A maker of automation components sells from a catalogue to builders of battery assembly machines. These builders need a small electric rod actuator to lift, press and place parts where an air cylinder cannot stop midway or report its position.

The actuators stand side by side on short machine bases. The machine's own guide takes side loads, and a separate controller drives the motor. Copper or zinc particles can ruin a cell. Outside the motor, its electronics and its leads, no metal may be based on copper or zinc, or be coated with either.

| Need | Target or limit |
|---|---|
| Stroke; top speed | 100 mm; 250 mm/s |
| Push and pull at pressing speed | 74 N rated, 100 N peak |
| Vertical payload | 4 kg |
| Repeatability, from one side | 0.02 mm |
| Rod twist | at most 1.5° each way |
| Retracted size, without leads | at most 225 long, 40 wide, 85 mm high |
| Mass | at most 0.85 kg |
| Supply | 24 V DC, 23 W running |
| Surroundings | 5 to 40 °C, dew point to −40 °C, IP40 |
| Rod end | M5 female, 10 mm deep |
| Front and rear faces | four M4 on a 25.5 mm square round the rod's axis |
| Underside | six M4 in rows 23 mm apart, at 15, 47 and 155 mm from the front face; 3 mm H9 hole and 3 mm wide slot at 31 mm; rod axis 18 mm above |
| Position switches | 4 mm round magnetic type, either side |
| Volume | 4,000 a year |
| Works cost | at most €160 |

# The design

## What thrust and speed ask of one small motor

The width limit picks the motor. A cover and its clearances add 6.6 mm to the motor's width. A 35 mm frame would reach 41.6 mm, over the 40 mm limit, so I take a 28 mm two-phase stepper, 51 mm long, that holds 0.12 N·m.

Speed and thrust then fix the screw. At 3,000 rpm a 5 mm lead gives 3,000 × 5 / 60 = 250 mm/s. I estimate that the belt takes 5% and the bearings 0.002 N·m, so 0.12 × 0.95 − 0.002 = 0.112 N·m drives the screw. At an efficiency of 0.8 that gives 2π × 0.112 × 0.8 / 0.005 = 113 N. The 45 mm motor of this frame holds 0.1 N·m and would stop at 93 N, short of the 100 N peak. A 10 mm lead would halve the 113 N to 56 N, below the rated 74 N. A 2.5 mm lead would need 6,000 rpm. A sliding screw at 0.4 efficiency also stops at 56 N. I therefore use a rolled 8 × 5 mm ball screw. A ground screw would cost more without adding thrust.

The rated 74 N needs 74 × 0.005 / (2π × 0.8) = 0.074 N·m at the screw. The peak needs 0.1 N·m there, or (0.1 + 0.002) / 0.95 = 0.107 N·m at the motor. The 4 kg payload weighs 39 N.

## Folding the drive over the body

With the motor in line, the length is 10.5 mm of rod end, 168 mm of body and 68.4 mm of motor and encoder. That is 247 mm before any coupling, over the 225 mm limit. A motor beside the body breaks the width limit. So the motor lies on top, facing rearward, and a 1:1 toothed belt joins it to the screw.

The centre distance is 33 mm: 16.3 mm from the rod's axis to the body's top, a 0.5 mm gap, and 16.2 mm from the cover's underside to the motor's axis. Two 18-tooth pulleys of 2 mm pitch then take a stock belt, since 2 × 33 + 36 = 102 mm.

## Keeping thrust out of the belt housing

A matched pair of 8 × 19 × 6 mm ball bearings carries thrust both ways. Their holder screws into the body with an M28 × 1 thread, so the housing behind sees no working thrust unless the customer mounts the actuator by its rear face. The pair has 50 N of preload. With ball contacts the relieved bearing stays loaded up to about 2.8 × 50 = 140 N, above the 100 N peak.

The screw needs no front support. Taken as a 129.5 mm cantilever with a 6.7 mm root, its first bending frequency is about 290 Hz, against 50 Hz at full speed.

The belt pulls with 25 N, 16.1 mm behind the centre of the rear bearing. With the two bearings only 6 mm apart, that alone would load it with 25 × 22.1 / 6 = 92 N. A small third bearing beyond the pulley prevents this. It sits in a removable support, because the belt must go on first.

## A rod that slides but does not turn

A 6 mm guide rod in an 8 mm bush beside the 34 mm body would already reach 42 mm, over the width limit. Instead, two acetal half shells sit on the piston, and their keys run in two keyways of the extrusion. The 4.8 mm keys in 5 mm keyways allow about 0.5° of twist each way. The shells have 0.3 mm of play on diameter, so the 24 mm bore can stay as extruded, which saves a long boring cut.

The rod is a 16 mm tube that passes over the screw. At full stroke its end stands 117 mm ahead of the bush's centre, while the shells lie only 21.5 mm behind it. A side load there would put 117 / 21.5 = 5.4 times its value on the shells, so the outside guide remains necessary.

Urethane bumpers stand 2 mm beyond each end of the stroke. The controller homes against one of them. A ring magnet on the piston works the switches in the body's side grooves.

## Tightening a belt in a closed case

The motor's four bolts pass through slots. The motor can drop 1 mm for the belt to go on and rise 0.4 mm above its nominal place. The screw's pulley has flanges. The motor's has none, so that the belt slides on sideways.

The motor's full torque makes a tension difference of 0.12 / 0.00573 = 20.9 N between the strands. Pulling the motor up with 25 N puts 12.5 N in each, which leaves 12.5 − 10.5 = 2.0 N in the slack one.

## Materials for a dry room, processes for 4,000 a year

- **Body:** extruded 6063, about 670 m a year, so one die gives the tube, feet, keyways and switch grooves. Only the ends and mounting holes are machined.
- **Belt housing and rear plate:** die-cast A380. Milling these thin-walled boxes from solid would waste most of the block, which the cost aim does not allow. They need draft, 1.5° outside and 3° inside, and milling only at working faces.
- **Round parts:** turned. The rod is hard-chromed stainless. The socket and connecting shaft are free-cutting steel, with nickel and no copper layer beneath.
- **Cover, encoder frame, shells and grommet:** injection moulded.
- **Bush:** steel with an iron lining, because the usual bronze is ruled out. Screws are stainless instead of zinc-plated.

Motor, ball screw, bearings, belt, code wheel and fasteners are bought.

## Position, leads and dust

A 200-line wheel on the motor's tail gives 800 counts a turn, or 5 / 800 = 0.006 mm of rod travel. Two 4.5 mm leads leave at the rear of the cover's ridge. A tie holds them to a grommet whose claw enters the housing, so a tug does not reach the motor. Neither lead moves with the rod. As laid, they loop about 27 mm behind the rear face and must be moved aside for a rear mounting.

The hole for turning the motor by hand lies in front of the encoder cap. The gap between cover and cap is 0.6 mm.

## Building from the screw outward

1. Bond and pin the connecting shaft to the screw. Add the bearings, lock nut, flanged pulley and tail bearing, then the holder and its stopper.
2. Add piston, rod and socket, and tighten them with 4 N·m between the socket's flats and the piston's keyseats. Press in the shells.
3. Slide this group into the body from the rear and screw the holder home. Fit the rod cover and its retaining ring.
4. Bolt on the belt housing and hang the motor loosely. Fit belt and bearing support, tension the belt, then add the rear plate.
5. Connect the encoder, tie the leads and snap on the cover.

For a new belt, the motor cover, rear plate and bearing support come off and the motor is loosened. The screw stays in place.

## Check against the brief

- **Stroke:** met, 100 mm, with 2 mm beyond each end.
- **Speed:** 250 mm/s by ratio; to be tested under load, since a stepper's torque falls with speed.
- **Rated thrust, 74 N:** met at pressing speed on calculation, with 0.074 of the screw's 0.112 N·m.
- **Peak thrust, 100 N:** not shown. It takes 0.107 of the 0.12 N·m that the motor holds at standstill. The motor may lose a tenth of its holding torque at pressing speed, and a running stepper often loses more. Its torque curve must settle this before release, and a test confirm it; if it falls short, a stronger motor is needed.
- **Payload, 4 kg:** missed, because nothing holds it when power is cut. The thrust lifts it at pressing speed; full speed is to be tested.
- **Repeatability:** to be tested. Lost motion on reversal is estimated at 0.1 mm, so precise stops must be approached from one side.
- **Twist:** met as drawn, about 0.5° of the 1.5° allowed; an estimated 1.1° at the ends of all tolerances is to be tested.
- **Size:** met as drawn, 201 × 35 × 75 mm against 225 × 40 × 85 mm.
- **Mass:** met as drawn, 0.80 kg. That leaves 0.05 kg for the brake, still to be checked.
- **Supply:** 24 V met; 23 W to be tested.
- **Temperature:** to be tested. The encoder board is estimated at 76 °C in 40 °C air, against its sensor's 85 °C.
- **Dew point:** to be tested with the chosen grease.
- **IP40:** to be tested. There is no rod scraper.
- **Copper and zinc:** met by the base metals, though A380 holds some of both as alloying elements. The retaining ring is to be tested, since its phosphate must be free of zinc.
- **Rod end, both faces and underside:** met, at the given sizes.
- **Position switches:** missed for a fully round 4 mm body. The 4.2 mm grooves have a flat floor 1.5 mm from their centre, which leaves room for 1.5 + 2.1 = 3.6 mm. Unless the chosen switch has a matching flat, the extrusion's grooves must be deepened to the full circle and the wall behind them checked. Whether the magnet trips the switches is to be tested.
- **Volume:** met by the choice of tooled processes.
- **Works cost:** not costed; the parts and assembly have to be priced against the €160 before release. The extruded bore, rolled screw and castings serve it.

The main weakness is the missing brake. A 4 kg vertical load drives the screw backward with about 39 × 0.005 × 0.8 / 2π = 0.025 N·m, and it can fall when power is cut. Vertical machines need their own catch. A builder may leave it out, so a spring-applied brake built into the motor, where its copper coil is allowed, must stop and hold the 4 kg whenever power is cut. It costs mass, current and two more wires.

The brake is not in the model that follows yet, and it holds up the release. Its torque for a stop from full speed and its length under the cover have to be worked out, and the mass worked out again with it. The 23 W and the board's 76 °C do not yet count the 51 mm motor, which may draw more and run hotter than the 45 mm one, so they must be worked out again for motor and brake together.

design.py (build123d, millimetres) builds the pieces and their assembly, and ends with product, the parts list, where each made piece names the folder of its shop programs. Its other words: bodies: what moves as one, the first standing still; joins: how the copies of a body hold; joints: a tree, each at 0 in the pose drawn; flexible: thin and springy; stops: copies that meet at the end of a range; couples: gears, screws, belts and cables; cables: drawn only; order: each copy with the way it comes from, and how far; show: about six seconds of the product at work; yearly: how many are made in a year; spec: the ratings, loads, sizes and flows of such a product; drives: what moves each axis; tools: tool points with their payload; unit: two parts of one bought reducer or screw; tolerances: datums, sizes and fits that matter, by piece. Part 1 of 2:

FILE: design.py
"""Electric rod actuator, size 16: 100 mm stroke, 5 mm lead, stepper on top, for battery lines.

Each piece is drawn with its z along the rod toward the rear and its y up.
Names that end in _X are stations along the actuator, from the body's front face.
"""
import math

from build123d import *


# ---- Axes
STROKE, OVERTRAVEL, LEAD = 100, 2, 5
AXIS_H, CENTRES = 18, 33
MOTOR_H = AXIS_H + CENTRES
PITCH = {2.5: 0.45, 3: 0.5, 4: 0.7, 5: 0.8}  # ISO metric coarse
FINE = 1  # pitch of the fine threads
LEAD_IN = 0.3
DRILL_POINT = 118

# ---- Body
BODY_L, BODY_W, TUBE_R, TUBE_FLAT = 168, 34, 16.8, 16.3
HOLE_SQUARE, RIB_BLEND = 25.5, 2.5
RIB_R = TUBE_FLAT - HOLE_SQUARE / 2
FOOT_IN, FOOT_OUT, FOOT_R = 8, 14.8, 0.7
SWITCH_D, SWITCH_FLOOR, SWITCH_MOUTH = 4.2, 1.5, 2.5
SWITCH_U, SWITCH_V, SWITCH_LIP_R = 14.8, -8.1, 3.3
BORE, KEYWAY_W, KEYWAY_TO = 24, 5, 13.1
SEAT_D, FRONT_SEAT, REAR_SEAT = 27, 15, 21  # depths
CLIP_X, CLIP_T, CLIP_GROOVE_D, CLIP_GROOVE_W = 1.3, 1.2, 28.4, 1.3  # DIN 472, 27 mm
SEAL_LEAD_IN = 0.4  # lets the O-ring past the ring's groove
HOLDER_THREAD, HOLDER_THREAD_L = 28, 9
MOUNT, END_TAP, BASE_TAP, BASE_ROWS = 4, 7, 5.5, 23  # depths and underside
BASE_HOLES_X = (15, 47, 15 + STROKE + 40)
DOWEL_X, DOWEL_D, DOWEL_DEPTH, DOWEL_SLOT, DOWEL_DRILL, DOWEL_DRILL_DEPTH = 31, 3, 3, 4, 2.8, 3.6
BOLT, BOLT_CLEAR, BODY_TAP = 3, 3.4, 7

# ---- Rod cover, bushing and bumpers
SLIP = 0.02  # least play of a turned piece in its seat: with h7 it makes an f7 fit
ROD_COVER_X = CLIP_X + CLIP_GROOVE_W
ROD_COVER_L = FRONT_SEAT - ROD_COVER_X
BUSH_X, BUSH_D, BUSH_L, BUSH_GRIP = 0.5, 18, 12, 0.05  # ISO 3547, 16 x 18 x 12; the closed retaining ring clears 19
ORING_BORE, ORING_CORD, ORING_GROOVE_D, ORING_GROOVE_W, ORING_AT = 24, 1.5, 24.6, 2, 4
BUMPER_D, BUMPER_BORE, BUMPER_T, BUMPER_SEAT, DOVETAIL, DOVETAIL_L = 23, 17, 3, 1.5, 0.35, 1
FRONT_BUMPER_X = FRONT_SEAT - BUMPER_SEAT

# ---- Rod, socket and piston
ROD_D, ROD_PLAY, CHROME = 16, 0.04, 0.01  # the play is that of the plated rod
ROD_BORE, ROD_THREAD, ROD_THREAD_L, ROD_MOUTH_D, ROD_SEAT_D, ROD_SEAT_L = 12.4, 14, 11.5, 14.2, 12.7, 18
ROD_OUT, SOCKET_HEAD, SOCKET_FLATS, SOCKET_FLAT_L, SOCKET_TURN = 10.5, 8, 14, 6.5, -8
SOCKET_TAP, SOCKET_TAP_L = 5, 10  # depth
SPIGOT_L, SPIGOT_THREAD_L, RELIEF_W, RELIEF_DEPTH = 17, 9.5, 2, 0.75
ROD_X = SOCKET_HEAD - ROD_OUT
PISTON_X = FRONT_BUMPER_X + BUMPER_T + OVERTRAVEL + STROKE
ROD_L = PISTON_X - ROD_X
PISTON_D, PISTON_L, PISTON_BORE, PISTON_WEB = 23.4, 25, 9, 2.5
WAIST_D, WAIST_AT, WAIST_L = 21, 2.5, 14
KEYSEAT_W, KEYSEAT_FLOOR, RIB_GRIP = 5, 9, 0.08  # each shell's rib is that much wider, and sits in it without play
MAGNET_D, MAGNET_BORE, MAGNET_L = 23, 19, 4
MAGNET_AT = PISTON_L - MAGNET_L  # flush, so that the whole end of the piston meets the bumper
SHELL_PLAY, SHELL_END_PLAY, SHELL_GAP, SHELL_DRAFT, RIB_ROOM = 0.15, 0.2, 2, 0.5, 0.1
KEY_PLAY, KEY_R = 0.2, 0.3  # the keys' play lets the rod twist 0.5 deg each way
GREASE_W, GREASE_L, GREASE_DEPTH = 2, 11, 2.4

# ---- Ball screw and its bearings
SCREW_D, SCREW_X, BALL_D, JOURNAL_D, JOURNAL_L = 8, 17.5, 1.6, 6, 6.5
NUT_D, NUT_L, NOSE_L = 16, 16, 5.5
REAR_BUMPER_X = PISTON_X + PISTON_L + OVERTRAVEL
HOLDER_X = BODY_L - REAR_SEAT
BEARING_BORE, BEARING_D, BEARING_W, BEARING_LAND = 8, 19, 6, 11.5  # 698; the pair is ground to its preload, so both rings of each are clamped solid
CUP_D, CUP_L, CUP_DEPTH, CUP_FLATS, CUP_FLAT_L = 11, 8, 7, 10, 6
PIN_D, PIN_L, PIN_AT = 2, 10, 3.5
BEARING_X = HOLDER_X + CUP_L
STOPPER_X = BEARING_X + 2 * BEARING_W
STOPPER_THREAD, STOPPER_BORE, STOPPER_L, STOPPER_NOSE = 21, 16.5, 6, 1
PILOT_D, PILOT_L = 26, 4.5
NOTCH_W, NOTCH_DEPTH = 3.4, 1.5
SPACER_BORE, SPACER_L, LOCK_NUT_AF, LOCK_NUT_T = 8.1, 1.5, 13, 4
NECK_D, NECK_X = 6.5, 173.6
BOND, PIN_GRIP, RACE_GRIP = 0.02, 0.01, 0.005  # play for retaining compound; interference of the m6 pin and of a k5 bearing seat

# ---- Belt stage
TEETH, BELT_PITCH, BELT_W, BELT_BACK, CORD_RISE = 18, 2, 6, 0.63, 0.254  # GT2
TOOTH_H, CROWN_R, FLANK_R, FLANK_AT, TIP_R, GROOVE_PLAY = 0.75, 0.555, 1, 0.4, 0.15, 0.02  # GT2
PITCH_D = TEETH * BELT_PITCH / math.pi
PULLEY_D = PITCH_D - 2 * CORD_RISE
PULLEY_X, PULLEY_W = 176.7, 6.8
MOTOR_PULLEY_X, MOTOR_PULLEY_W = 176.4, 7.6
SHAFT_D, SHAFT_PLAY, SHAFT_FLAT, SHAFT_FLAT_L, SET_SCREW, SET_SCREW_L = 5, 0.01, 2, 4, 2.5, 2.5
FLANGE_D, FLANGE_BORE, FLANGE_T = 13.5, 8.1, 0.61
HUB_D, LIP_BORE, LIP_L, BEAD_D, BEAD_L = 8, 7, 0.7, 9, 0.33  # each lip is rolled out into a bead over its flange
TIP_BORE, TIP_D, TIP_W, TIP_LAND, TIP_X = 4, 8, 3, 5.2, 184.8  # MR84
SUPPORT_BOLT, SUPPORT_CLEAR, SUPPORT_BOLT_U, SUPPORT_BOLT_V, SUPPORT_TAP = 2.5, 2.9, 7.1, -13.3, 4.7
SUPPORT_R, SUPPORT_TOP, SUPPORT_SPAN, SUPPORT_FOOT, SUPPORT_CROWN = 2.2, 6.5, 14.4, 4, 3.2
SUPPORT_PILOT_D, SUPPORT_PILOT_L, SUPPORT_PILOT_TOP, SUPPORT_ROOM = 17, 2, 3, 0.2

# ---- Belt housing and rear plate
CASE_W, CASE_H, CASE_LIFT, CASE_R = 35, 67.5, 0.5, 2.8
CASE_V = CASE_LIFT + CASE_H / 2 - AXIS_H
MOTOR_FACE_X, COVER_SEAT_X, FLOOR_X, JOINT_X, PLATE_BACK_X, REAR_X = 172, 174.5, 176, 184.5, 190, 190.5
OUT_DRAFT, IN_DRAFT, RIM, CAST_R = 1.5, 3, 1.3, 0.8
BLOCK_TOP = 16
PAD_W, PAD_TOP, PAD_BOTTOM, PAD_R, PAD_LEAD_IN = 31.3, 15.35, 14.8, 1.5, 0.5
CATCH_DEPTH, CATCH_W, CATCH_L, CATCH_R = 0.8, 1.5, 14, 5
CLAW_NOTCH_W, CLAW_NOTCH_V, CLAW_HOLE_W, CLAW_HOLE_H, CLAW_V = 12, 12.2, 10, 1.8, 13.45
POCKET_DEPTH, PULLEY_WAY = 5.5, 14
SLOT_W, SPOT_D, SPOT_DEPTH = 2.8, 5.8, 0.2
SLOT_UP, SLOT_DOWN = 0.4, 1  # on its loose bolts the motor drops for the belt to go on, and is pulled up to tension it
PLATE_BOLT_U, BOSS_R, PLATE_TAP = 14.3, 2.7, 6.5
GROOVE_END_U, GROOVE_END_L, GROOVE_END_R, SCALLOP_U = 16.6, 4.6, 1.5, 9
BOLT_SEAT_X, BOLT_NOTCH_W = 187, 6.2
PLATE_WALL, MOUNT_BOSS_R, MOUNT_POST_R, MOUNT_POST_L, MOUNT_CORE_D = 1.5, 3.5, 3.2, 5.2, 2.8
REAR_PAD_W, REAR_PAD_GAP, REAR_PAD_HOLE, REAR_DISC_D = 32, 9, 24, 15

# ---- Motor and encoder
MOTOR_W, MOTOR_L, MOTOR_BELL, MOTOR_PILOT_D, MOTOR_PILOT_L, MOTOR_SQUARE = 28, 51, 8, 22, 2, 23  # NEMA 11
MOTOR_BOLT, MOTOR_BOLT_L, MOTOR_TAP, MOTOR_CLEAR = 2.5, 8, 4.5, 2.7
WASHER_D, WASHER_T = 5, 0.5  # ISO 7092
MOTOR_X = MOTOR_FACE_X - MOTOR_L
ROTOR_D, TAIL_L, TAIL_BOSS_D, TAIL_BOSS_L = 16, 16.4, 16, 1.2
OUTLET_U, OUTLET_W, OUTLET_H, OUTLET_L = -3.5, 6, 5.6, 6
ENCODER_BOLT_UV, ENCODER_R, ENCODER_WALL, ENCODER_BASE_L, ROOT_R = 11, 3, 1.2, 9.6, 0.5
PEGS, PEG_D, PEG_POST_D, PEG_L = ((-11, 11), (-6.5, -12)), 1.5, 3, 2.8
BOARD_T, BOARD_HOLE, BOARD_TAB_W, BOARD_TOP = 1.6, 6, 13, 20.5
BOARD_FACE_X = MOTOR_X - ENCODER_BASE_L
CAP_T, CAP_D, CAP_L, CAP_HOLE = 1.5, 18, 6.2, 5.6
WHEEL_D, WHEEL_T, WHEEL_HUB_D, WHEEL_L, WHEEL_RISE, TRACK_R = 24, 0.5, 10, 4.3, 3.6, 10.8
WHEEL_SCREW_AT, KEY_HOLE = 2.4, 3
BLANK_D, BLANK_T, BLANK_BEAD_D, BLANK_BEAD_L = 4.5, 0.5, 3.7, 0.6
HEADER_W, HEADER_D, HEADER_H, HEADER_V = 10.75, 4.25, 4.05, 17.3  # JST GH, 6 ways
HEADER_WALL, HEADER_FLOOR, BOARD_PLUG_W, BOARD_PLUG_D, BOARD_PLUG_L = 0.7, 1.6, 8.75, 4.15, 5.7
LATCH_W, LATCH_H, LATCH_AT, LATCH_PLAY = 3, 0.4, 1.5, 0.05

# ---- Motor cover and grommet
COVER_L, COVER_W, COVER_TOP, COVER_BOTTOM = 73, 34.6, 16.7, 16.2
COVER_WALL, COVER_FLOOR, COVER_DRAFT, FLOOR_DRAFT, COVER_R, COVER_NOSE_R = 1.5, 1.2, 0.9, 0.5, 2.6, 2
RIDGE_H, RIDGE_BASE_W, RIDGE_TOP_W, RIDGE_FROM, RIDGE_LEAN, RIDGE_R, RIDGE_ROOT_R = 7.5, 22.4, 17.4, 2.6, 22, 2, 0.5
TAB_W, TAB_L, SLIT_W = 13.9, 10, 0.9
BARB_H, BARB_W, BARB_RAMP, BARB_LAND, BARB_BACK = 0.65, 5, 0.9, 0.15, 0.55  # its back slopes at 50 deg, so that a hand pulls the cover off
BARB_WAY_W, SLIDE_DRAFT = 3.5, 0.55
OVERRIDE_D, PLAQUE_W, PLAQUE_H, PLAQUE_V, PLAQUE_DEPTH, DIMPLE_D, DIMPLE_V = 5.6, 11, 4, 8, 0.3, 2.5, -8
GROMMET_L, GROMMET_LEAN, GROMMET_BACK_LEAN, GROMMET_PLAY, GROMMET_FRAME, GROMMET_RECESS = 5, 35, 43, 0.1, 2.2, 1.2
GROMMET_WEB, GROMMET_CORE_W, TONGUE_L, CLAW_W, CLAW_H, CLAW_L, CLAW_LEG = 2, 14, 2, 9.4, 1.5, 1.1, 1.2
SADDLE_W, SADDLE_L, SADDLE_SHOULDER_W, SADDLE_SHOULDER_L = 9.4, 15.5, 12, 11.3
TIE_W, TIE_T, TIE_HEAD, TIE_HEAD_T = 2.5, 0.9, 3.6, 3
CABLE_D, CABLE_U, CABLE_V = 4.5, 2.5, 19.1
CABLE_PLAY, CABLE_BOW = 0.1, 2

# ---- Boot and plugs
BOOT_X, BOOT_Y, BOOT_TURN = 52, -52.3, -3
BOOT_W, BOOT_H, BOOT_R, BOOT_WALL, BOOT_DRAFT = 19.5, 20, 2, 1, 0.5
BOOT_BOX_L, BOOT_TAPER_L, BOOT_NECK_L, BOOT_BLEND = 30, 19.5, 12.5, 6
LOOP = [(187, 0, 74), (202, -2, 73), (215, -9, 62), (214, -23, 43), (202, -37, 23), (178, -48, 11.5), (148, -54.5, 9)]  # the line between the two cables
PLUG_W, PLUG_L, PLUG_AT, PLUG_PITCH = 7.6, 14, 15, 3

UP = (Align.CENTER, Align.CENTER, Align.MIN)
DOWN = (Align.CENTER, Align.CENTER, Align.MAX)


def tan(degrees):
    return math.tan(math.radians(degrees))


def square(side, v=0):
    return [(su * side / 2, v + sv * side / 2) for su in (-1, 1) for sv in (-1, 1)]


PLATE_BOLTS = [(side * PLATE_BOLT_U, v) for v in (0, CENTRES) for side in (-1, 1)]
SUPPORT_BOLTS = [(side * SUPPORT_BOLT_U, SUPPORT_BOLT_V) for side in (-1, 1)]
ENCODER_BOLTS = [(side * ENCODER_BOLT_UV, side * ENCODER_BOLT_UV) for side in (-1, 1)]


def half_section(outline):
    """The sketch to revolve about z, from (diameter, z) corners."""
    with BuildSketch(Plane.XZ) as section:
        Polygon(*[(d / 2, z) for d, z in outline], align=None)
    return section.sketch


def ring_outline(bore, d, length, edge=LEAD_IN):
    return [(bore + 2 * edge, 0), (d - 2 * edge, 0), (d, edge), (d, length - edge), (d - 2 * edge, length), (bore + 2 * edge, length), (bore, length - edge), (bore, edge)]


def drill_depth(d, depth):
    """How deep the full diameter of the tap drill goes under a thread of that depth."""
    return depth + 3 * PITCH[d]


def blind_hole(d, depth, drill, drilled):
    """A tapped or reamed hole from z = 0 downward, with the drill and its point under it."""
    with BuildPart() as hole:
        revolve(half_section([(0, 0), (d, 0), (d, -depth), (drill, -depth), (drill, -drilled), (0, -drilled - drill / 2 / tan(DRILL_POINT / 2))]), Axis.Z)
    return hole.part


def tapped_hole(d, depth):
    return blind_hole(d, depth, d - PITCH[d], drill_depth(d, depth))


SPIGOT_PILOT_D = ROD_SEAT_D - SLIP


def spigot_outline(shoulder, way):
    """The M14 x 1 spigot that screws into the rod, from its plain pilot to the shoulder; way is where the tip lies."""
    neck = ROD_THREAD - 2 * RELIEF_DEPTH
    steps = [(SPIGOT_PILOT_D - 2 * LEAD_IN, SPIGOT_L), (SPIGOT_PILOT_D, SPIGOT_L - LEAD_IN), (SPIGOT_PILOT_D, SPIGOT_THREAD_L + (ROD_THREAD - SPIGOT_PILOT_D) / 2),
             (ROD_THREAD, SPIGOT_THREAD_L), (ROD_THREAD, RELIEF_W), (neck, RELIEF_W), (neck, 0)]
    return [(d, shoulder + way * along) for d, along in steps]


def rod_end(face, way):
    """The rod's inside from its mouth at face: countersink, thread, run-out, and the seat for a spigot's pilot."""
    minor, run_out = ROD_THREAD - FINE, ROD_THREAD_L + FINE
    steps = [(ROD_MOUTH_D, 0), (ROD_THREAD, (ROD_MOUTH_D - ROD_THREAD) / 2), (ROD_THREAD, ROD_THREAD_L), (minor, ROD_THREAD_L), (minor, run_out),
             (ROD_SEAT_D, run_out + LEAD_IN), (ROD_SEAT_D, ROD_SEAT_L), (ROD_BORE, ROD_SEAT_L + LEAD_IN)]
    return [(d, face + way * depth) for d, depth in steps]


def bumper_recess(face, way):
    """The dovetail that a bumper snaps into, from its mouth at face; way is where its floor lies."""
    foot = BUMPER_D + 2 * DOVETAIL
    steps = [(BUMPER_D + 2 * LEAD_IN, 0), (BUMPER_D, LEAD_IN), (BUMPER_D, BUMPER_SEAT - DOVETAIL_L), (foot, BUMPER_SEAT - LEAD_IN), (foot, BUMPER_SEAT)]
    return [(d, face + way * depth) for d, depth in steps]


# ---------------------------------------------------------------- Body and rod cover


def body_section():
    """The extrusion: a tube with four flats, four corner ribs, two feet, two switch grooves and two keyways."""
    with BuildSketch() as section:
        Circle(TUBE_R)
        Rectangle(2 * TUBE_FLAT, 2 * TUBE_FLAT, mode=Mode.INTERSECT)
        with Locations(*square(HOLE_SQUARE)):
            Circle(RIB_R)
        with Locations(*[(side * (FOOT_IN + FOOT_OUT) / 2, (SWITCH_V - AXIS_H) / 2) for side in (-1, 1)]):
            Rectangle(FOOT_OUT - FOOT_IN, AXIS_H + SWITCH_V)
        with Locations((-SWITCH_U, SWITCH_V), (SWITCH_U, SWITCH_V)):
            Circle(SWITCH_LIP_R)
        Rectangle(BODY_W, 2 * AXIS_H, mode=Mode.INTERSECT)
        off_flats = lambda v: abs(max(abs(v.X), abs(v.Y)) - TUBE_FLAT) > 0.01
        fillet([v for v in section.vertices() if v.Y > 1 and off_flats(v)], RIB_BLEND)
        fillet([v for v in section.vertices() if v.Y < -1 and off_flats(v) and abs(v.X) < BODY_W / 2 - 0.01], FOOT_R)
        with BuildSketch(mode=Mode.SUBTRACT):
            with Locations((-SWITCH_U, SWITCH_V), (SWITCH_U, SWITCH_V)):
                Circle(SWITCH_D / 2)
            Rectangle(2 * (SWITCH_U - SWITCH_FLOOR), BODY_W, mode=Mode.SUBTRACT)
        with Locations((-BODY_W / 2, SWITCH_V), (BODY_W / 2, SWITCH_V)):
            Rectangle(SWITCH_D, SWITCH_MOUTH, mode=Mode.SUBTRACT)
        Circle(BORE / 2, mode=Mode.SUBTRACT)
        RectangleRounded(KEYWAY_W, 2 * KEYWAY_TO, 0.4, mode=Mode.SUBTRACT)
    return section.sketch


BODY_FRONT_BORE = [
    (SEAT_D + 2 * LEAD_IN, 0), (SEAT_D, LEAD_IN), (SEAT_D, CLIP_X), (CLIP_GROOVE_D, CLIP_X), (CLIP_GROOVE_D, ROD_COVER_X),
    (SEAT_D + 2 * SEAL_LEAD_IN, ROD_COVER_X), (SEAT_D, ROD_COVER_X + 2 * SEAL_LEAD_IN), (SEAT_D, FRONT_SEAT)]
BODY_REAR_BORE = [
    (BORE, HOLDER_X - 2 * LEAD_IN), (BORE + 2 * LEAD_IN, HOLDER_X), (SEAT_D, HOLDER_X), (SEAT_D, BODY_L - HOLDER_THREAD_L), (HOLDER_THREAD, BODY_L - HOLDER_THREAD_L), (HOLDER_THREAD, BODY_L)]


def make_body():
    underside = Plane((0, -AXIS_H, 0), x_dir=(1, 0, 0), z_dir=(0, -1, 0))
    with BuildPart() as body:
        extrude(body_section(), BODY_L)
        revolve(half_section([(0, 0), *BODY_FRONT_BORE, (0, FRONT_SEAT)]), Axis.Z, mode=Mode.SUBTRACT)
        revolve(half_section([(0, BODY_REAR_BORE[0][1]), *BODY_REAR_BORE, (0, BODY_L)]), Axis.Z, mode=Mode.SUBTRACT)
        with Locations(Plane.XY.reverse()), Locations(*square(HOLE_SQUARE)):
            add(tapped_hole(MOUNT, END_TAP), mode=Mode.SUBTRACT)
        with Locations(Plane.XY.offset(BODY_L)), Locations(*square(HOLE_SQUARE)):
            add(tapped_hole(BOLT, BODY_TAP), mode=Mode.SUBTRACT)
        with Locations(underside), Locations(*[(side * BASE_ROWS / 2, x) for side in (-1, 1) for x in BASE_HOLES_X]):
            add(tapped_hole(MOUNT, BASE_TAP), mode=Mode.SUBTRACT)
        with Locations(underside), Locations((-BASE_ROWS / 2, DOWEL_X)):
            add(blind_hole(DOWEL_D, DOWEL_DEPTH, DOWEL_DRILL, DOWEL_DRILL_DEPTH), mode=Mode.SUBTRACT)
        with BuildSketch(underside), Locations((BASE_ROWS / 2, DOWEL_X)):
            SlotOverall(DOWEL_SLOT, DOWEL_D)
        extrude(amount=-DOWEL_DEPTH, mode=Mode.SUBTRACT)
    return body.part


ROD_COVER_D = SEAT_D - SLIP
BUSH_SEAT = BUSH_X + BUSH_L - ROD_COVER_X


def make_rod_cover():
    with BuildPart() as cover:
        Cylinder(ROD_COVER_D / 2, ROD_COVER_L, align=UP)
        Cylinder(BUMPER_BORE / 2, ROD_COVER_L, align=UP, mode=Mode.SUBTRACT)
        Cylinder(BUSH_D / 2, BUSH_SEAT, align=UP, mode=Mode.SUBTRACT)
        ends = cover.edges().filter_by(GeomType.CIRCLE).group_by(Axis.Z)
        chamfer(ends[0] + ends[-1], LEAD_IN)
        revolve(half_section([(0, ROD_COVER_L), *bumper_recess(ROD_COVER_L, -1), (0, ROD_COVER_L - BUMPER_SEAT)]), Axis.Z, mode=Mode.SUBTRACT)
        with BuildSketch(Plane.XY.offset(ORING_AT)):
            Circle(SEAT_D / 2)
            Circle(ORING_GROOVE_D / 2, mode=Mode.SUBTRACT)
        extrude(amount=ORING_GROOVE_W / 2, both=True, mode=Mode.SUBTRACT)
    return cover.part


def make_bushing():
    with BuildPart() as bushing:
        revolve(half_section(ring_outline(ROD_D, BUSH_D + BUSH_GRIP, BUSH_L)), Axis.Z)
    return bushing.part


def make_seal():
    """Stretched onto its groove, and squeezed a fifth by the bore."""
    with BuildPart() as seal:
        Torus((SEAT_D + ORING_GROOVE_D) / 4, ORING_CORD / 2)
    return seal.part


def make_retaining_ring():
    lug_r, lug_at, lug_turn, gap = 1.9, 12.3, 21, 5.4
    with BuildPart() as ring:
        with BuildSketch():
            Circle(CLIP_GROOVE_D / 2)
            with Locations((0, -0.5)):
                Circle(12.1, mode=Mode.SUBTRACT)
            with PolarLocations(lug_at, 2, -90 - lug_turn, 4 * lug_turn):
                Circle(lug_r)
                Circle(0.85, mode=Mode.SUBTRACT)
            with Locations((0, -SEAT_D / 2)):
                Rectangle(gap, SEAT_D / 2, mode=Mode.SUBTRACT)
        extrude(amount=CLIP_T)
    return ring.part


def make_bumper():
    """z = 0 is its dovetailed foot."""
    foot, ring = BUMPER_D + 2 * DOVETAIL, ring_outline(BUMPER_BORE, BUMPER_D, BUMPER_T)
    with BuildPart() as bumper:
        revolve(half_section([ring[0], (foot - 2 * LEAD_IN, 0), (foot, LEAD_IN), (BUMPER_D, DOVETAIL_L), *ring[3:]]), Axis.Z)
    return bumper.part


# ---------------------------------------------------------------- Rod group

ROD_GROUND_D = ROD_D - ROD_PLAY - 2 * CHROME


def make_rod():
    with BuildPart() as rod:
        Cylinder(ROD_GROUND_D / 2, ROD_L, align=UP)
        chamfer(rod.edges().filter_by(GeomType.CIRCLE), LEAD_IN)
        revolve(half_section([(0, 0), *rod_end(0, 1), *rod_end(ROD_L, -1)[::-1], (0, ROD_L)]), Axis.Z, mode=Mode.SUBTRACT)
    return rod.part


SOCKET_D, SOCKET_EDGE = ROD_D - 0.2, 0.5
SOCKET_L = SOCKET_HEAD + SPIGOT_L
SOCKET_OUTLINE = [(SOCKET_D - 2 * SOCKET_EDGE, 0), (SOCKET_D, SOCKET_EDGE), (SOCKET_D, SOCKET_HEAD), *spigot_outline(SOCKET_HEAD, 1)[::-1]]


def make_socket():
    with BuildPart() as socket:
        revolve(half_section([(0, 0), *SOCKET_OUTLINE, (0, SOCKET_L)]), Axis.Z)
        with BuildSketch():
            Circle(ROD_D)
            Rectangle(SOCKET_FLATS, SOCKET_FLATS, mode=Mode.SUBTRACT)
        extrude(amount=SOCKET_FLAT_L, mode=Mode.SUBTRACT)
        with Locations(Plane.XY.reverse()):
            add(tapped_hole(SOCKET_TAP, SOCKET_TAP_L), mode=Mode.SUBTRACT)
        Cone(SOCKET_TAP / 2 + LEAD_IN, SOCKET_TAP / 2 - LEAD_IN, 2 * LEAD_IN, align=UP, mode=Mode.SUBTRACT)
    return socket.part


NUT_AT = PISTON_L - NUT_L
MAGNET_SEAT_D = MAGNET_BORE - 0.1
NUT_ROOM_D, THREAD_RELIEF_D = NUT_D + 0.1, ROD_THREAD + 0.2
PISTON_OUTLINE = [
    *spigot_outline(0, -1), (PISTON_D - 2 * LEAD_IN, 0), (PISTON_D, LEAD_IN), (PISTON_D, WAIST_AT), (WAIST_D, WAIST_AT), (WAIST_D, WAIST_AT + WAIST_L),
    (PISTON_D, WAIST_AT + WAIST_L), (PISTON_D, MAGNET_AT), (MAGNET_SEAT_D, MAGNET_AT), (MAGNET_SEAT_D, PISTON_L - LEAD_IN), (MAGNET_SEAT_D - 2 * LEAD_IN, PISTON_L)]
PISTON_INSIDE = [
    (NUT_ROOM_D + 2 * LEAD_IN, PISTON_L), (NUT_ROOM_D, PISTON_L - LEAD_IN), (NUT_ROOM_D, NUT_AT), (ROD_THREAD, NUT_AT), (ROD_THREAD, PISTON_WEB + RELIEF_W),
    (THREAD_RELIEF_D, PISTON_WEB + RELIEF_W), (THREAD_RELIEF_D, PISTON_WEB), (PISTON_BORE, PISTON_WEB), (PISTON_BORE, -SPIGOT_L)]


KEYSEAT_END = WAIST_AT + WAIST_L  # where its round end begins


def make_piston():
    with BuildPart() as piston:
        revolve(half_section(PISTON_OUTLINE + PISTON_INSIDE), Axis.Z)
        for side in (Plane.XZ, Plane.XZ.reverse()):  # two keyseats; they also take the wrench that holds the piston
            with BuildSketch(side.offset(KEYSEAT_FLOOR)):
                SlotCenterToCenter(2 * KEYSEAT_END, KEYSEAT_W, rotation=90)
            extrude(amount=PISTON_D, mode=Mode.SUBTRACT)
    return piston.part


SHELL_L, SHELL_D = WAIST_L - SHELL_END_PLAY, BORE - 2 * SHELL_PLAY
KEY_W, KEY_TOP, SHELL_RIB_W = KEYWAY_W - KEY_PLAY, KEYWAY_TO - KEY_PLAY, KEYSEAT_W + RIB_GRIP


def make_rotation_stopper():
    """Half a wear shell: its rib sits between the straight flanks of the piston's keyseat, and its key runs in the body's keyway."""
    with BuildPart() as shell:
        with BuildSketch() as section:
            Circle(SHELL_D / 2)
            RectangleRounded(KEY_W, 2 * KEY_TOP, KEY_R)
            fillet([v for v in section.vertices() if abs(v.X) < KEYWAY_W and abs(v.Y) < BORE / 2], SHELL_PLAY)
            Circle(WAIST_D / 2, mode=Mode.SUBTRACT)
            with Locations((0, KEYSEAT_FLOOR + RIB_ROOM)):
                Rectangle(SHELL_RIB_W, WAIST_D / 2 - KEYSEAT_FLOOR, align=(Align.CENTER, Align.MIN))
            chamfer([v for v in section.vertices() if abs(v.Y - KEYSEAT_FLOOR - RIB_ROOM) < 0.01], 2 * RIB_ROOM)
        extrude(amount=SHELL_L / 2, both=True)
        lean = (KEYWAY_TO - SHELL_GAP) * tan(SHELL_DRAFT)
        with BuildSketch(Plane.YZ):
            Polygon((SHELL_GAP, -SHELL_L / 2), (KEYWAY_TO, lean - SHELL_L / 2), (KEYWAY_TO, SHELL_L / 2 - lean), (SHELL_GAP, SHELL_L / 2), align=None)
        extrude(amount=BORE, both=True, mode=Mode.INTERSECT)
        with BuildSketch(Plane.XZ.offset(-KEY_TOP)):  # a grease pocket cores the key
            SlotOverall(GREASE_L, GREASE_W, rotation=90)
        extrude(amount=GREASE_DEPTH, taper=IN_DRAFT, mode=Mode.SUBTRACT)
    return shell.part


def make_magnet():
    with BuildPart() as magnet:
        revolve(half_section(ring_outline(MAGNET_BORE, MAGNET_D, MAGNET_L)), Axis.Z)
    return magnet.part


def make_ball_nut():
    with BuildPart() as nut:
        Cylinder(NUT_D / 2, NUT_L, align=UP)
        Cylinder(ROD_THREAD / 2, NOSE_L, align=DOWN)
        chamfer([e for e in nut.edges().filter_by(GeomType.CIRCLE) if e.radius > ROD_THREAD / 2 or e.center().Z < 0], LEAD_IN)
        Cylinder(SCREW_D / 2 + 0.05, 4 * NUT_L, mode=Mode.SUBTRACT)
        with Locations((0, 0, NUT_L)):
            Box(NUT_D, NOTCH_W, NOTCH_DEPTH, align=DOWN, mode=Mode.SUBTRACT)  # for the pin wrench
    return nut.part


# ---------------------------------------------------------------- Screw group

SCREW_L = HOLDER_X - SCREW_X
TRACK_TURNS = math.ceil(SCREW_L / LEAD) + 1  # rolled right through: the track runs out at the journal's shoulder, behind the nut's last place


def make_ball_screw():
    with BuildPart() as screw:
        Cylinder(SCREW_D / 2, SCREW_L, align=UP)
        with Locations((0, 0, SCREW_L)):
            Cylinder((JOURNAL_D - BOND) / 2, JOURNAL_L, align=UP)
        ends = screw.edges().filter_by(GeomType.CIRCLE).group_by(Axis.Z)
        chamfer(ends[0] + ends[-1], LEAD_IN)
        with Locations((0, 0, SCREW_L + PIN_AT)):
            Cylinder(PIN_D / 2, SCREW_D, rotation=(90, 0, 0), mode=Mode.SUBTRACT)
        with BuildPart(mode=Mode.PRIVATE) as track:  # one turn of the ball track
            with BuildLine() as turn:
                Helix(LEAD, LEAD, SCREW_D / 2 + 0.15)
            with BuildSketch(Plane(turn.line @ 0, z_dir=turn.line % 0)):
                Circle(BALL_D / 2)
            sweep(is_frenet=True)
        with Locations(*[Location((0, 0, k * LEAD - LEAD / 4), (0, 0, 40)) for k in range(TRACK_TURNS)]):
            add(track.part, mode=Mode.SUBTRACT)
    return screw.part


def on_shaft(x):
    return x - HOLDER_X


FRONT_FLANGE_X, REAR_FLANGE_X, SET_SCREW_X = PULLEY_X - FLANGE_T, PULLEY_X + PULLEY_W, PULLEY_X + PULLEY_W / 2
LOCK_THREAD_X, SHAFT_END_X = STOPPER_X + 0.5, TIP_X + TIP_W
PULLEY_SEAT_D, TIP_SEAT_D = SHAFT_D - SHAFT_PLAY, TIP_BORE + RACE_GRIP
SHAFT_OUTLINE = [
    (CUP_D - 2 * LEAD_IN, 0), (CUP_D, LEAD_IN), (CUP_D, CUP_L), (BEARING_BORE, CUP_L),
    (BEARING_BORE, on_shaft(NECK_X) - (BEARING_BORE - NECK_D) / 2), (NECK_D, on_shaft(NECK_X)), (NECK_D, on_shaft(FRONT_FLANGE_X)),
    (PULLEY_SEAT_D, on_shaft(FRONT_FLANGE_X)), (PULLEY_SEAT_D, on_shaft(TIP_X)), (TIP_SEAT_D, on_shaft(TIP_X)),
    (TIP_SEAT_D, on_shaft(SHAFT_END_X) - LEAD_IN), (TIP_SEAT_D - 2 * LEAD_IN, on_shaft(SHAFT_END_X))]
SHAFT_CUP = [(JOURNAL_D, CUP_DEPTH), (JOURNAL_D, LEAD_IN), (JOURNAL_D + 2 * LEAD_IN, 0)]


def make_connecting_shaft():
    with BuildPart() as shaft:
        revolve(half_section([*SHAFT_OUTLINE, (0, on_shaft(SHAFT_END_X)), (0, CUP_DEPTH), *SHAFT_CUP]), Axis.Z)
        with Locations((0, 0, PIN_AT)):
            Cylinder(PIN_D / 2, 2 * CUP_D, rotation=(90, 0, 0), mode=Mode.SUBTRACT)
        with Locations((0, SHAFT_FLAT, on_shaft(SET_SCREW_X))):
            Box(SHAFT_D, SHAFT_D, SHAFT_FLAT_L, align=(Align.CENTER, Align.MIN, Align.CENTER), mode=Mode.SUBTRACT)
        with BuildSketch():  # a spanner holds these flats while the lock nut is tightened
            Circle(CUP_D)
            Rectangle(CUP_FLATS, 2 * CUP_D, mode=Mode.SUBTRACT)
        extrude(amount=CUP_FLAT_L, mode=Mode.SUBTRACT)
    return shaft.part


def make_parallel_pin():
    with BuildPart() as pin:
        Cylinder((PIN_D + PIN_GRIP) / 2, PIN_L, align=UP)
        chamfer(pin.edges().filter_by(GeomType.CIRCLE), 0.2)
    return pin.part


def make_race(bore, d, width, edge):
    with BuildPart() as race:
        revolve(half_section(ring_outline(bore, d, width, edge)), Axis.Z)
    return race.part


def make_bearing_spacer():
    with BuildPart() as spacer:
        revolve(half_section(ring_outline(SPACER_BORE, CUP_D, SPACER_L, 0.1)), Axis.Z)
    return spacer.part


def make_nut(d, across_flats, thickness):
    with BuildPart() as nut:
        with BuildSketch():
            RegularPolygon(across_flats / 2, 6, major_radius=False)
        extrude(amount=thickness)
        over, edge = 1.2 * across_flats, 0.1 * across_flats * tan(30)
        revolve(half_section([(d, 0), (across_flats, 0), (over, edge), (over, thickness - edge), (across_flats, thickness), (d, thickness)]), Axis.Z, mode=Mode.INTERSECT)
    return nut.part


HOLDER_L, HOLDER_D, HOLDER_PILOT_D = REAR_SEAT + PILOT_L, SEAT_D - SLIP, PILOT_D - SLIP
HOLDER_THREAD_FROM, HOLDER_THREAD_TO = REAR_SEAT - HOLDER_THREAD_L + 1.5, REAR_SEAT - 0.3
HOLDER_RELIEF_D, STOPPER_RELIEF_D = HOLDER_THREAD - 2 * RELIEF_DEPTH, STOPPER_THREAD + 0.2
STOPPER_RELIEF_AT = on_shaft(STOPPER_X) - 1.5
HOLDER_OUTLINE = [
    (HOLDER_D - 2 * LEAD_IN, 0), (HOLDER_D, LEAD_IN), (HOLDER_D, HOLDER_THREAD_FROM - RELIEF_W), (HOLDER_RELIEF_D, HOLDER_THREAD_FROM - RELIEF_W),
    (HOLDER_RELIEF_D, HOLDER_THREAD_FROM), (HOLDER_THREAD, HOLDER_THREAD_FROM), (HOLDER_THREAD, HOLDER_THREAD_TO - (HOLDER_THREAD - HOLDER_PILOT_D) / 2),
    (HOLDER_PILOT_D, HOLDER_THREAD_TO), (HOLDER_PILOT_D, HOLDER_L - LEAD_IN), (HOLDER_PILOT_D - 2 * LEAD_IN, HOLDER_L)]
HOLDER_INSIDE = [
    (STOPPER_THREAD, HOLDER_L), (STOPPER_THREAD, STOPPER_RELIEF_AT + RELIEF_W), (STOPPER_RELIEF_D, STOPPER_RELIEF_AT + RELIEF_W), (STOPPER_RELIEF_D, STOPPER_RELIEF_AT),
    (BEARING_D + 2 * LEAD_IN, STOPPER_RELIEF_AT), (BEARING_D, STOPPER_RELIEF_AT - LEAD_IN), (BEARING_D, CUP_L), (STOPPER_BORE, CUP_L), (STOPPER_BORE, BUMPER_SEAT),
    *bumper_recess(0, 1)[::-1]]


def make_bearing_holder():
    with BuildPart() as holder:
        revolve(half_section(HOLDER_OUTLINE + HOLDER_INSIDE), Axis.Z)
        with Locations((0, 0, HOLDER_L)):
            Box(HOLDER_THREAD, NOTCH_W, NOTCH_DEPTH, align=DOWN, mode=Mode.SUBTRACT)  # for the pin wrench
    return holder.part


STOPPER_NOSE_D = BEARING_D - 0.2
STOPPER_OUTLINE = [
    (STOPPER_NOSE_D, 0), (STOPPER_NOSE_D, STOPPER_NOSE - 0.5), (STOPPER_THREAD, STOPPER_NOSE - 0.5 + (STOPPER_THREAD - STOPPER_NOSE_D) / 2),
    (STOPPER_THREAD, STOPPER_L - LEAD_IN), (STOPPER_THREAD - 2 * LEAD_IN, STOPPER_L)]


def make_bearing_stopper():
    with BuildPart() as stopper:
        revolve(half_section([*STOPPER_OUTLINE, (STOPPER_BORE, STOPPER_L), (STOPPER_BORE, 0)]), Axis.Z)
        with Locations((0, 0, STOPPER_L)):
            Box(2 * STOPPER_THREAD, NOTCH_W, NOTCH_DEPTH, align=DOWN, mode=Mode.SUBTRACT)  # for the pin wrench
    return stopper.part


# ---------------------------------------------------------------- Belt stage


def belt_tooth(play=0):
    """The GT2 tooth, or with play its groove: a round crown between two arcs. It stands on x = 0 and points toward -x."""
    root, crown = FLANK_R - FLANK_AT + play, Vector(CROWN_R - TOOTH_H, 0)
    centre = Vector(0, -FLANK_AT)
    blend = centre + (crown - centre).normalized() * (FLANK_R + play)
    with BuildSketch() as tooth:
        with BuildLine():
            Polyline((0, -root), (BELT_BACK / 2, -root), (BELT_BACK / 2, root), (0, root))
            RadiusArc((0, root), (blend.X, blend.Y), -FLANK_R - play)
            ThreePointArc((blend.X, blend.Y), (-TOOTH_H - play, 0), (blend.X, -blend.Y))
            RadiusArc((blend.X, -blend.Y), (0, -root), -FLANK_R - play)
        make_face()
    return tooth.sketch


GROOVE_STEP = 360 / TEETH


def pulley_section(turn):
    """Drawn GT2 pulley stock of 18 grooves; the first lies at the angle turn."""
    with BuildSketch() as section:
        Circle(PULLEY_D / 2)
        with PolarLocations(PULLEY_D / 2, TEETH, turn):
            add(belt_tooth(GROOVE_PLAY), mode=Mode.SUBTRACT)
        fillet([v for v in section.vertices() if Vector(v).length > PULLEY_D / 2 - 0.01 and abs(v.Y) > 0.01], TIP_R)
    return section.sketch


def set_screw_hole(z):
    """The set screw sinks below the belt's teeth."""
    with BuildPart() as hole, Locations((0, 0, z)):
        Cylinder(SET_SCREW / 2, PULLEY_D, rotation=(-90, 0, 0), align=UP)
    return hole.part


def screw_pulley_form(lip_d, lip_l):
    """The screw's pulley with a lip at each end of its hub, upright or rolled out; z = 0 is the front of its teeth."""
    front, rear = -FLANGE_T, PULLEY_W + FLANGE_T
    with BuildPart() as pulley:
        extrude(pulley_section(GROOVE_STEP / 2), PULLEY_W, dir=(0, 0, 1))
        with Locations((0, 0, front)):
            Cylinder(HUB_D / 2, rear - front, align=UP)
        with BuildSketch(Plane.XY.offset(front - lip_l), Plane.XY.offset(rear)):
            Circle(lip_d / 2)
            Circle(LIP_BORE / 2, mode=Mode.SUBTRACT)
        extrude(amount=lip_l)
        Hole(SHAFT_D / 2)
        chamfer(pulley.edges().filter_by(GeomType.CIRCLE).filter_by(lambda edge: abs(edge.radius - SHAFT_D / 2) < 0.01), LEAD_IN)
        add(set_screw_hole(PULLEY_W / 2), mode=Mode.SUBTRACT)
    return pulley.part


def make_screw_pulley():
    with BuildPart() as pulley:
        add(screw_pulley_form(BEAD_D, BEAD_L))
    return pulley.part


def make_motor_pulley():
    """It has no flange, so that the belt slides onto it."""
    with BuildPart() as pulley:
        extrude(pulley_section(0), MOTOR_PULLEY_W, dir=(0, 0, 1))
        Hole(SHAFT_D / 2)
        chamfer(pulley.edges().filter_by(GeomType.CIRCLE).filter_by(lambda edge: abs(edge.radius - SHAFT_D / 2) < 0.01), LEAD_IN)
        add(set_screw_hole(MOTOR_PULLEY_W / 2), mode=Mode.SUBTRACT)
    return pulley.part


def make_pulley_flange():
    with BuildPart() as flange:
        Cylinder(FLANGE_D / 2, FLANGE_T, align=UP)
        Hole(FLANGE_BORE / 2)
    return flange.part


def make_belt():
    """102 mm, 51 teeth: 9 in the screw's pulley, 8 in the motor's and 17 on each strand."""
    strand = [BELT_PITCH / 2 + k * BELT_PITCH for k in range(math.ceil(CENTRES / BELT_PITCH))]
    with BuildPart() as belt:
        with BuildSketch():
            with Locations((0, CENTRES / 2)):
                SlotCenterToCenter(CENTRES, PULLEY_D + 2 * BELT_BACK, rotation=90)
                SlotCenterToCenter(CENTRES, PULLEY_D, rotation=90, mode=Mode.SUBTRACT)
            with PolarLocations(PULLEY_D / 2, TEETH // 2, 180 + GROOVE_STEP / 2, 180):
                add(belt_tooth())
            with Locations((0, CENTRES)), PolarLocations(PULLEY_D / 2, TEETH // 2 - 1, GROOVE_STEP, 180 - GROOVE_STEP):
                add(belt_tooth())
            with Locations(*[Location((side * PULLEY_D / 2, v), 90 - 90 * side) for side in (-1, 1) for v in strand]):
                add(belt_tooth())
        extrude(amount=BELT_W)
    return belt.part


SUPPORT_X = FLOOR_X - SPOT_DEPTH
SUPPORT_RISE = TIP_X - SUPPORT_X
SUPPORT_H, SUPPORT_HALF, SUPPORT_BOTTOM = SUPPORT_RISE + SUPPORT_CROWN, SUPPORT_BOLT_U + SUPPORT_R, SUPPORT_BOLT_V - SUPPORT_R
SUPPORT_SPIGOT_D = SUPPORT_PILOT_D - SLIP


def support_outline(room=0):
    with BuildSketch() as outline, Locations((0, (SUPPORT_TOP + SUPPORT_BOTTOM) / 2)):
        RectangleRounded(2 * (SUPPORT_HALF + room), SUPPORT_TOP - SUPPORT_BOTTOM + 2 * room, SUPPORT_R + room)
    return outline.sketch


def make_bearing_support():
    """A hood over the screw's pulley, open toward the motor, that carries the shaft's end; z = 0 is its seat, and its spigot centres it in the housing."""
    with BuildPart() as support:
        with Locations((0, 0, -SUPPORT_PILOT_L)):
            Cylinder(SUPPORT_SPIGOT_D / 2, SUPPORT_PILOT_L, align=UP)
        chamfer(support.edges().sort_by(Axis.Z)[0], LEAD_IN)
        split(bisect_by=Plane.XZ.offset(-SUPPORT_PILOT_TOP))
        extrude(support_outline(), SUPPORT_H)
        with BuildSketch(Plane.XY.offset(SUPPORT_RISE)), Locations((0, SUPPORT_SPAN / 2)):
            SlotCenterToCenter(SUPPORT_SPAN, SUPPORT_SPAN, rotation=90)
        extrude(amount=-SUPPORT_RISE - SUPPORT_PILOT_L, mode=Mode.SUBTRACT)
        with Locations((0, -SUPPORT_HALF, SUPPORT_FOOT)):
            Box(2 * SUPPORT_HALF, SUPPORT_HALF, SUPPORT_H, align=(Align.CENTER, Align.MAX, Align.MIN), mode=Mode.SUBTRACT)
        Hole(TIP_D / 2)
        with Locations((0, 0, SUPPORT_RISE)):
            Cone(TIP_D / 2 + LEAD_IN, TIP_D / 2 - LEAD_IN, 2 * LEAD_IN, align=UP, mode=Mode.SUBTRACT)
        with Locations(*SUPPORT_BOLTS):
            Hole(SUPPORT_CLEAR / 2)
    return support.part


# ---------------------------------------------------------------- Belt housing and rear plate: z = 0 is their joint face


def from_joint(x):
    return x - JOINT_X


def case_outline(inset=0):
    with BuildSketch() as outline, Locations((0, CASE_V)):
        RectangleRounded(CASE_W - 2 * inset, CASE_H - 2 * inset, CASE_R - inset / 2)
    return outline.sketch


def belt_room(depth, bosses):
    """What the die's core leaves empty, from the joint face to depth; each boss (u, v, radius) is tied to the side wall."""
    way = Plane.XY if depth > 0 else Plane.XY.rotated((0, 180, 0))
    with BuildPart() as room:
        extrude(case_outline(RIM), depth, taper=IN_DRAFT)
        for u, v, r in bosses:
            with BuildSketch(way), Locations((u + math.copysign(r, u), v)):
                SlotCenterToCenter(2 * r, 2 * r)
            extrude(amount=abs(depth), taper=-IN_DRAFT, mode=Mode.SUBTRACT)
        fillet(room.faces().sort_by(Axis.Z)[-1 if depth > 0 else 0].edges(), CAST_R)
    return room.part


def housing_room():
    return belt_room(from_joint(FLOOR_X), [(u, v, BOSS_R) for u, v in PLATE_BOLTS])


def plate_room():
    bosses = [(u, v, BOLT_NOTCH_W / 2 + RIM) for u, v in PLATE_BOLTS] + [(u, v, MOUNT_BOSS_R) for u, v in square(HOLE_SQUARE)]
    return belt_room(from_joint(PLATE_BACK_X) - PLATE_WALL, bosses)


def housing_casting(stock=0):
    """The housing as it leaves the die, with stock on the faces and bores that are milled."""
    front, seat, floor, motor = (from_joint(x) for x in (BODY_L, COVER_SEAT_X, FLOOR_X, MOTOR_FACE_X))
    with BuildPart() as housing:
        extrude(case_outline(), front - stock, taper=OUT_DRAFT)
        step = (seat - front + stock) * tan(IN_DRAFT)
        with BuildSketch(Plane.YZ):  # the motor cover lies over the lower block
            Polygon((BLOCK_TOP + step, seat), (BLOCK_TOP, front - stock), (CASE_H, front - stock), (CASE_H, seat), align=None)
        extrude(amount=CASE_W, both=True, mode=Mode.SUBTRACT)
        fillet([e for e in housing.edges() if abs(e.center().Y - BLOCK_TOP - step / 2) < 0.05], COVER_NOSE_R)
        with BuildSketch(Plane.XY.offset(seat)), Locations((0, CENTRES + (PAD_TOP - PAD_BOTTOM) / 2)):
            RectangleRounded(PAD_W, PAD_TOP + PAD_BOTTOM, PAD_R)
        extrude(amount=motor - seat - stock, taper=OUT_DRAFT)
        chamfer([e for e in housing.edges() if abs(e.center().Z - motor + stock) < 0.01 and e.center().Y > BLOCK_TOP + 1], PAD_LEAD_IN + stock)  # leads the cover on
        add(housing_room(), mode=Mode.SUBTRACT)
        if stock:
            extrude(housing.faces().sort_by(Axis.Z)[-1], stock)
        # Cored from the front: the pilots' pockets, the ways for the shafts and the bolt holes
        for v, d, face, depth, way in ((0, PILOT_D, front, POCKET_DEPTH, SUPPORT_PILOT_D - 0.8), (CENTRES, MOTOR_PILOT_D, motor, MOTOR_PILOT_L + 0.3, PULLEY_WAY)):
            with BuildPart(mode=Mode.SUBTRACT) as pocket:
                with BuildSketch(Plane.XY.offset(face - stock)), Locations((0, v)):
                    Circle(d / 2 - 0.3)
                extrude(amount=depth + stock / 2, taper=IN_DRAFT)
                fillet(pocket.faces().sort_by(Axis.Z)[-1].edges(), CAST_R)
            with BuildSketch(Plane.XY.offset(floor)), Locations((0, v)):
                Circle(way / 2)
            extrude(amount=face + depth - floor - 1, taper=-IN_DRAFT, mode=Mode.SUBTRACT)
        with BuildSketch(Plane.XY.offset(floor + CAST_R)), Locations(*square(HOLE_SQUARE)):
            Circle(BOLT_CLEAR / 2 - 0.05)
        extrude(amount=front - floor - CAST_R - stock, taper=-IN_DRAFT, mode=Mode.SUBTRACT)
        # A notch in the pad lets the grommet's claw down to its hole
        with BuildSketch(Plane.XY.offset(seat)), Locations((0, CENTRES + CLAW_NOTCH_V)):
            RectangleRounded(CLAW_NOTCH_W, CLAW_NOTCH_W, CAST_R, align=(Align.CENTER, Align.MIN))
        extrude(amount=motor - seat - stock, taper=-IN_DRAFT, mode=Mode.SUBTRACT)
        with BuildSketch(Plane.XY.offset(floor)), Locations((0, CENTRES + CLAW_V)):
            RectangleRounded(CLAW_HOLE_W, CLAW_HOLE_H, LEAD_IN)
        extrude(amount=seat - floor, taper=-IN_DRAFT, mode=Mode.SUBTRACT)
        # The switch grooves run out in the block, and its underside has two scallops
        with Locations(*[(side * u, v, front) for side in (-1, 1) for u, v in ((GROOVE_END_U, SWITCH_V), (SCALLOP_U, CASE_LIFT - AXIS_H))]):
            add(groove_end(), mode=Mode.SUBTRACT)
    return housing.part


def groove_end():
    tip = GROOVE_END_R - GROOVE_END_L * tan(IN_DRAFT)
    with BuildPart() as pin:
        with Locations((0, 0, -1)):
            Cone(GROOVE_END_R + tan(IN_DRAFT), tip, GROOVE_END_L + 1, align=UP)
        fillet(pin.edges().sort_by(Axis.Z)[-1], tip - 0.1)
    return pin.part

CATCH_U = PAD_W / 2 - CATCH_DEPTH + CATCH_R
SLOT_V, SLOT_TRAVEL = CENTRES + (SLOT_UP - SLOT_DOWN) / 2, SLOT_UP + SLOT_DOWN
MOTOR_RECESS_D, MOTOR_RECESS_DEPTH = MOTOR_PILOT_D + 0.1, MOTOR_PILOT_L + 0.3


def make_belt_housing():
    front, seat, floor, motor = (from_joint(x) for x in (BODY_L, COVER_SEAT_X, FLOOR_X, MOTOR_FACE_X))
    with BuildPart() as housing:
        add(housing_casting())
        revolve(half_section([(0, front), (PILOT_D + 2 * LEAD_IN, front), (PILOT_D, front + LEAD_IN), (PILOT_D, front + POCKET_DEPTH), (0, front + POCKET_DEPTH)]), Axis.Z, mode=Mode.SUBTRACT)
        Hole(SUPPORT_PILOT_D / 2)
        with BuildSketch(Plane.XY.offset(motor)), Locations((0, SLOT_V)):
            SlotCenterToCenter(SLOT_TRAVEL, MOTOR_RECESS_D, rotation=90)
        extrude(amount=MOTOR_RECESS_DEPTH, mode=Mode.SUBTRACT)
        with BuildSketch(Plane.XY.offset(motor)), Locations(*square(MOTOR_SQUARE, SLOT_V)):
            SlotCenterToCenter(SLOT_TRAVEL, SLOT_W, rotation=90)
        extrude(amount=floor - motor + CAST_R, mode=Mode.SUBTRACT)
        with BuildSketch(Plane.XY.offset(seat)), Locations((-CATCH_U, CENTRES), (CATCH_U, CENTRES)):  # grooves for the cover's barbs
            SlotCenterToCenter(CATCH_L, 2 * CATCH_R, rotation=90)
        extrude(amount=-CATCH_W, mode=Mode.SUBTRACT)
        with BuildSketch(Plane.XY.offset(floor - SPOT_DEPTH)):  # seats for the bolts' heads and the bearing support
            with Locations(*square(HOLE_SQUARE)):
                Circle(SPOT_D / 2)
            add(support_outline(SUPPORT_ROOM))
        extrude(amount=-floor, mode=Mode.SUBTRACT)
        with Locations(Plane.XY.offset(floor - SPOT_DEPTH)), Locations(*SUPPORT_BOLTS):
            add(tapped_hole(SUPPORT_BOLT, SUPPORT_TAP), mode=Mode.SUBTRACT)
        with Locations(*PLATE_BOLTS):
            add(tapped_hole(BOLT, PLATE_TAP), mode=Mode.SUBTRACT)
    return housing.part


def plate_casting(stock=0):
    """The rear plate as it leaves the die, with stock on its joint face and mounting pads."""
    back, rear, bolt_seat = (from_joint(x) for x in (PLATE_BACK_X, REAR_X, BOLT_SEAT_X))
    with BuildPart() as plate:
        extrude(case_outline(), back, taper=OUT_DRAFT)
        fillet(plate.faces().sort_by(Axis.Z)[-1].edges(), CAST_R)
        with BuildSketch(Plane.XY.offset(back)) as pads:  # the face that a clevis or flange bolts to
            RectangleRounded(REAR_PAD_W, REAR_PAD_W, CASE_R)
            Circle(REAR_PAD_HOLE / 2, mode=Mode.SUBTRACT)
            Rectangle(CASE_W, REAR_PAD_GAP, mode=Mode.SUBTRACT)
            fillet([v for v in pads.vertices() if abs(abs(v.Y) - REAR_PAD_GAP / 2) < 0.01], 1.5)
        extrude(amount=rear - back + stock)
        with Locations((0, CENTRES, back)):
            Cone(REAR_DISC_D / 2, REAR_DISC_D / 2 - LEAD_IN, LEAD_IN, align=UP)
        with BuildSketch(Plane.XY.offset(bolt_seat)), Locations(*[(u + math.copysign(BOLT_NOTCH_W / 2, u), v) for u, v in PLATE_BOLTS]):
            SlotCenterToCenter(BOLT_NOTCH_W, BOLT_NOTCH_W)
        extrude(amount=rear - bolt_seat + stock, taper=-IN_DRAFT, mode=Mode.SUBTRACT)
        add(plate_room(), mode=Mode.SUBTRACT)
        if stock:
            extrude(plate.faces().sort_by(Axis.Z)[0], stock)
        with BuildSketch(), Locations(*square(HOLE_SQUARE)):  # posts reach into the housing, so that the mounting holes stay blind
            Circle(MOUNT_POST_R)
        extrude(amount=-MOUNT_POST_L, taper=IN_DRAFT)
        fillet(plate.edges().group_by(Axis.Z)[0], CAST_R)
        with BuildSketch(Plane.XY.offset(rear + stock)), Locations(*square(HOLE_SQUARE)):  # cored for the tap drill
            Circle(MOUNT_CORE_D / 2)
        extrude(amount=-drill_depth(MOUNT, END_TAP), taper=OUT_DRAFT, mode=Mode.SUBTRACT)
    return plate.part


def make_rear_plate():
    with BuildPart() as plate:
        add(plate_casting())
        with Locations(*PLATE_BOLTS):
            Hole(BOLT_CLEAR / 2)
        with Locations(Plane.XY.offset(from_joint(REAR_X))), Locations(*square(HOLE_SQUARE)):
            add(tapped_hole(MOUNT, END_TAP), mode=Mode.SUBTRACT)
    return plate.part


# ---------------------------------------------------------------- Motor and encoder


def make_motor():
    """Two end bells and the laminated stator; z = 0 is the mounting face."""
    with BuildPart() as motor:
        for start, length, corner in ((0, MOTOR_BELL, 2), (MOTOR_BELL, MOTOR_L - 2 * MOTOR_BELL, 4), (MOTOR_L - MOTOR_BELL, MOTOR_BELL, 2)):
            with BuildSketch(Plane.XY.offset(-start)) as frame:
                Rectangle(MOTOR_W, MOTOR_W)
                chamfer(frame.vertices(), corner)
            extrude(amount=-length)
        Cylinder(MOTOR_PILOT_D / 2, MOTOR_PILOT_L, align=UP)
        with Locations((0, 0, -MOTOR_L)):
            Cylinder(TAIL_BOSS_D / 2, TAIL_BOSS_L, align=DOWN)
        with Locations((OUTLET_U, MOTOR_W / 2, MOTOR_BELL - MOTOR_L)):
            Box(OUTLET_W, OUTLET_H, OUTLET_L, align=(Align.CENTER, Align.MIN, Align.MAX))  # the lead's outlet
        Hole(SHAFT_D / 2 + 0.03)
        with Locations((0, 0, -MOTOR_L / 2)):
            Cylinder(ROTOR_D / 2 + 0.1, MOTOR_L - 2 * MOTOR_BELL + 0.2, mode=Mode.SUBTRACT)
        with Locations(*square(MOTOR_SQUARE)):
            Cylinder(MOTOR_BOLT / 2, MOTOR_TAP, align=DOWN, mode=Mode.SUBTRACT)
        with Locations(*[(u, v, -MOTOR_L) for u, v in ENCODER_BOLTS]):
            Cylinder(MOTOR_BOLT / 2, MOTOR_TAP, align=UP, mode=Mode.SUBTRACT)
    return motor.part


def make_motor_rotor():
    nose, tail = MOTOR_PULLEY_X + MOTOR_PULLEY_W - MOTOR_FACE_X, -MOTOR_L - TAIL_L
    with BuildPart() as rotor:
        with Locations((0, 0, tail)):
            Cylinder(SHAFT_D / 2, nose - tail, align=UP)
        chamfer(rotor.edges().filter_by(GeomType.CIRCLE), LEAD_IN)
        with Locations((0, 0, -MOTOR_L / 2)):
            Cylinder(ROTOR_D / 2, MOTOR_L - 2 * MOTOR_BELL)
        with Locations((0, SHAFT_FLAT, nose)):
            Box(SHAFT_D, SHAFT_D, MOTOR_PULLEY_W, align=(Align.CENTER, Align.MIN, Align.MAX), mode=Mode.SUBTRACT)
        with Locations((0, 0, tail)):
            Box(SHAFT_D, 0.8, 1.5, align=UP, mode=Mode.SUBTRACT)  # turned by hand with a screwdriver
    return rotor.part


def make_code_wheel():
    with BuildPart() as wheel:
        Cylinder(WHEEL_D / 2, WHEEL_T, align=UP)
        Cylinder(WHEEL_HUB_D / 2, WHEEL_L, align=UP)
        Hole(SHAFT_D / 2)
        with Locations((0, 0, WHEEL_SCREW_AT)):
            Cylinder(SET_SCREW / 2, WHEEL_HUB_D, rotation=(0, -90, 0), align=UP, mode=Mode.SUBTRACT)
    return wheel.part


def key_hole():
    """The way for the hex key through the encoder's wall to the code wheel's set screw."""
    with BuildPart() as hole:
        with Locations((2 * ENCODER_WALL - MOTOR_W / 2, 0, WHEEL_RISE + WHEEL_SCREW_AT)):
            Cylinder(KEY_HOLE / 2, MOTOR_W, rotation=(0, -90, 0), align=UP)
    return hole.part


def make_blanking_plug():
    """Shuts the key's hole against dust; z = 0 is the underside of its head."""
    with BuildPart() as plug:
        Cylinder(BLANK_D / 2, BLANK_T, align=UP)
        Cylinder(KEY_HOLE / 2, ENCODER_WALL, align=DOWN)
        with Locations((0, 0, -ENCODER_WALL)):
            Cone(KEY_HOLE / 2 - LEAD_IN, BLANK_BEAD_D / 2, BLANK_BEAD_L, align=DOWN)
    return plug.part
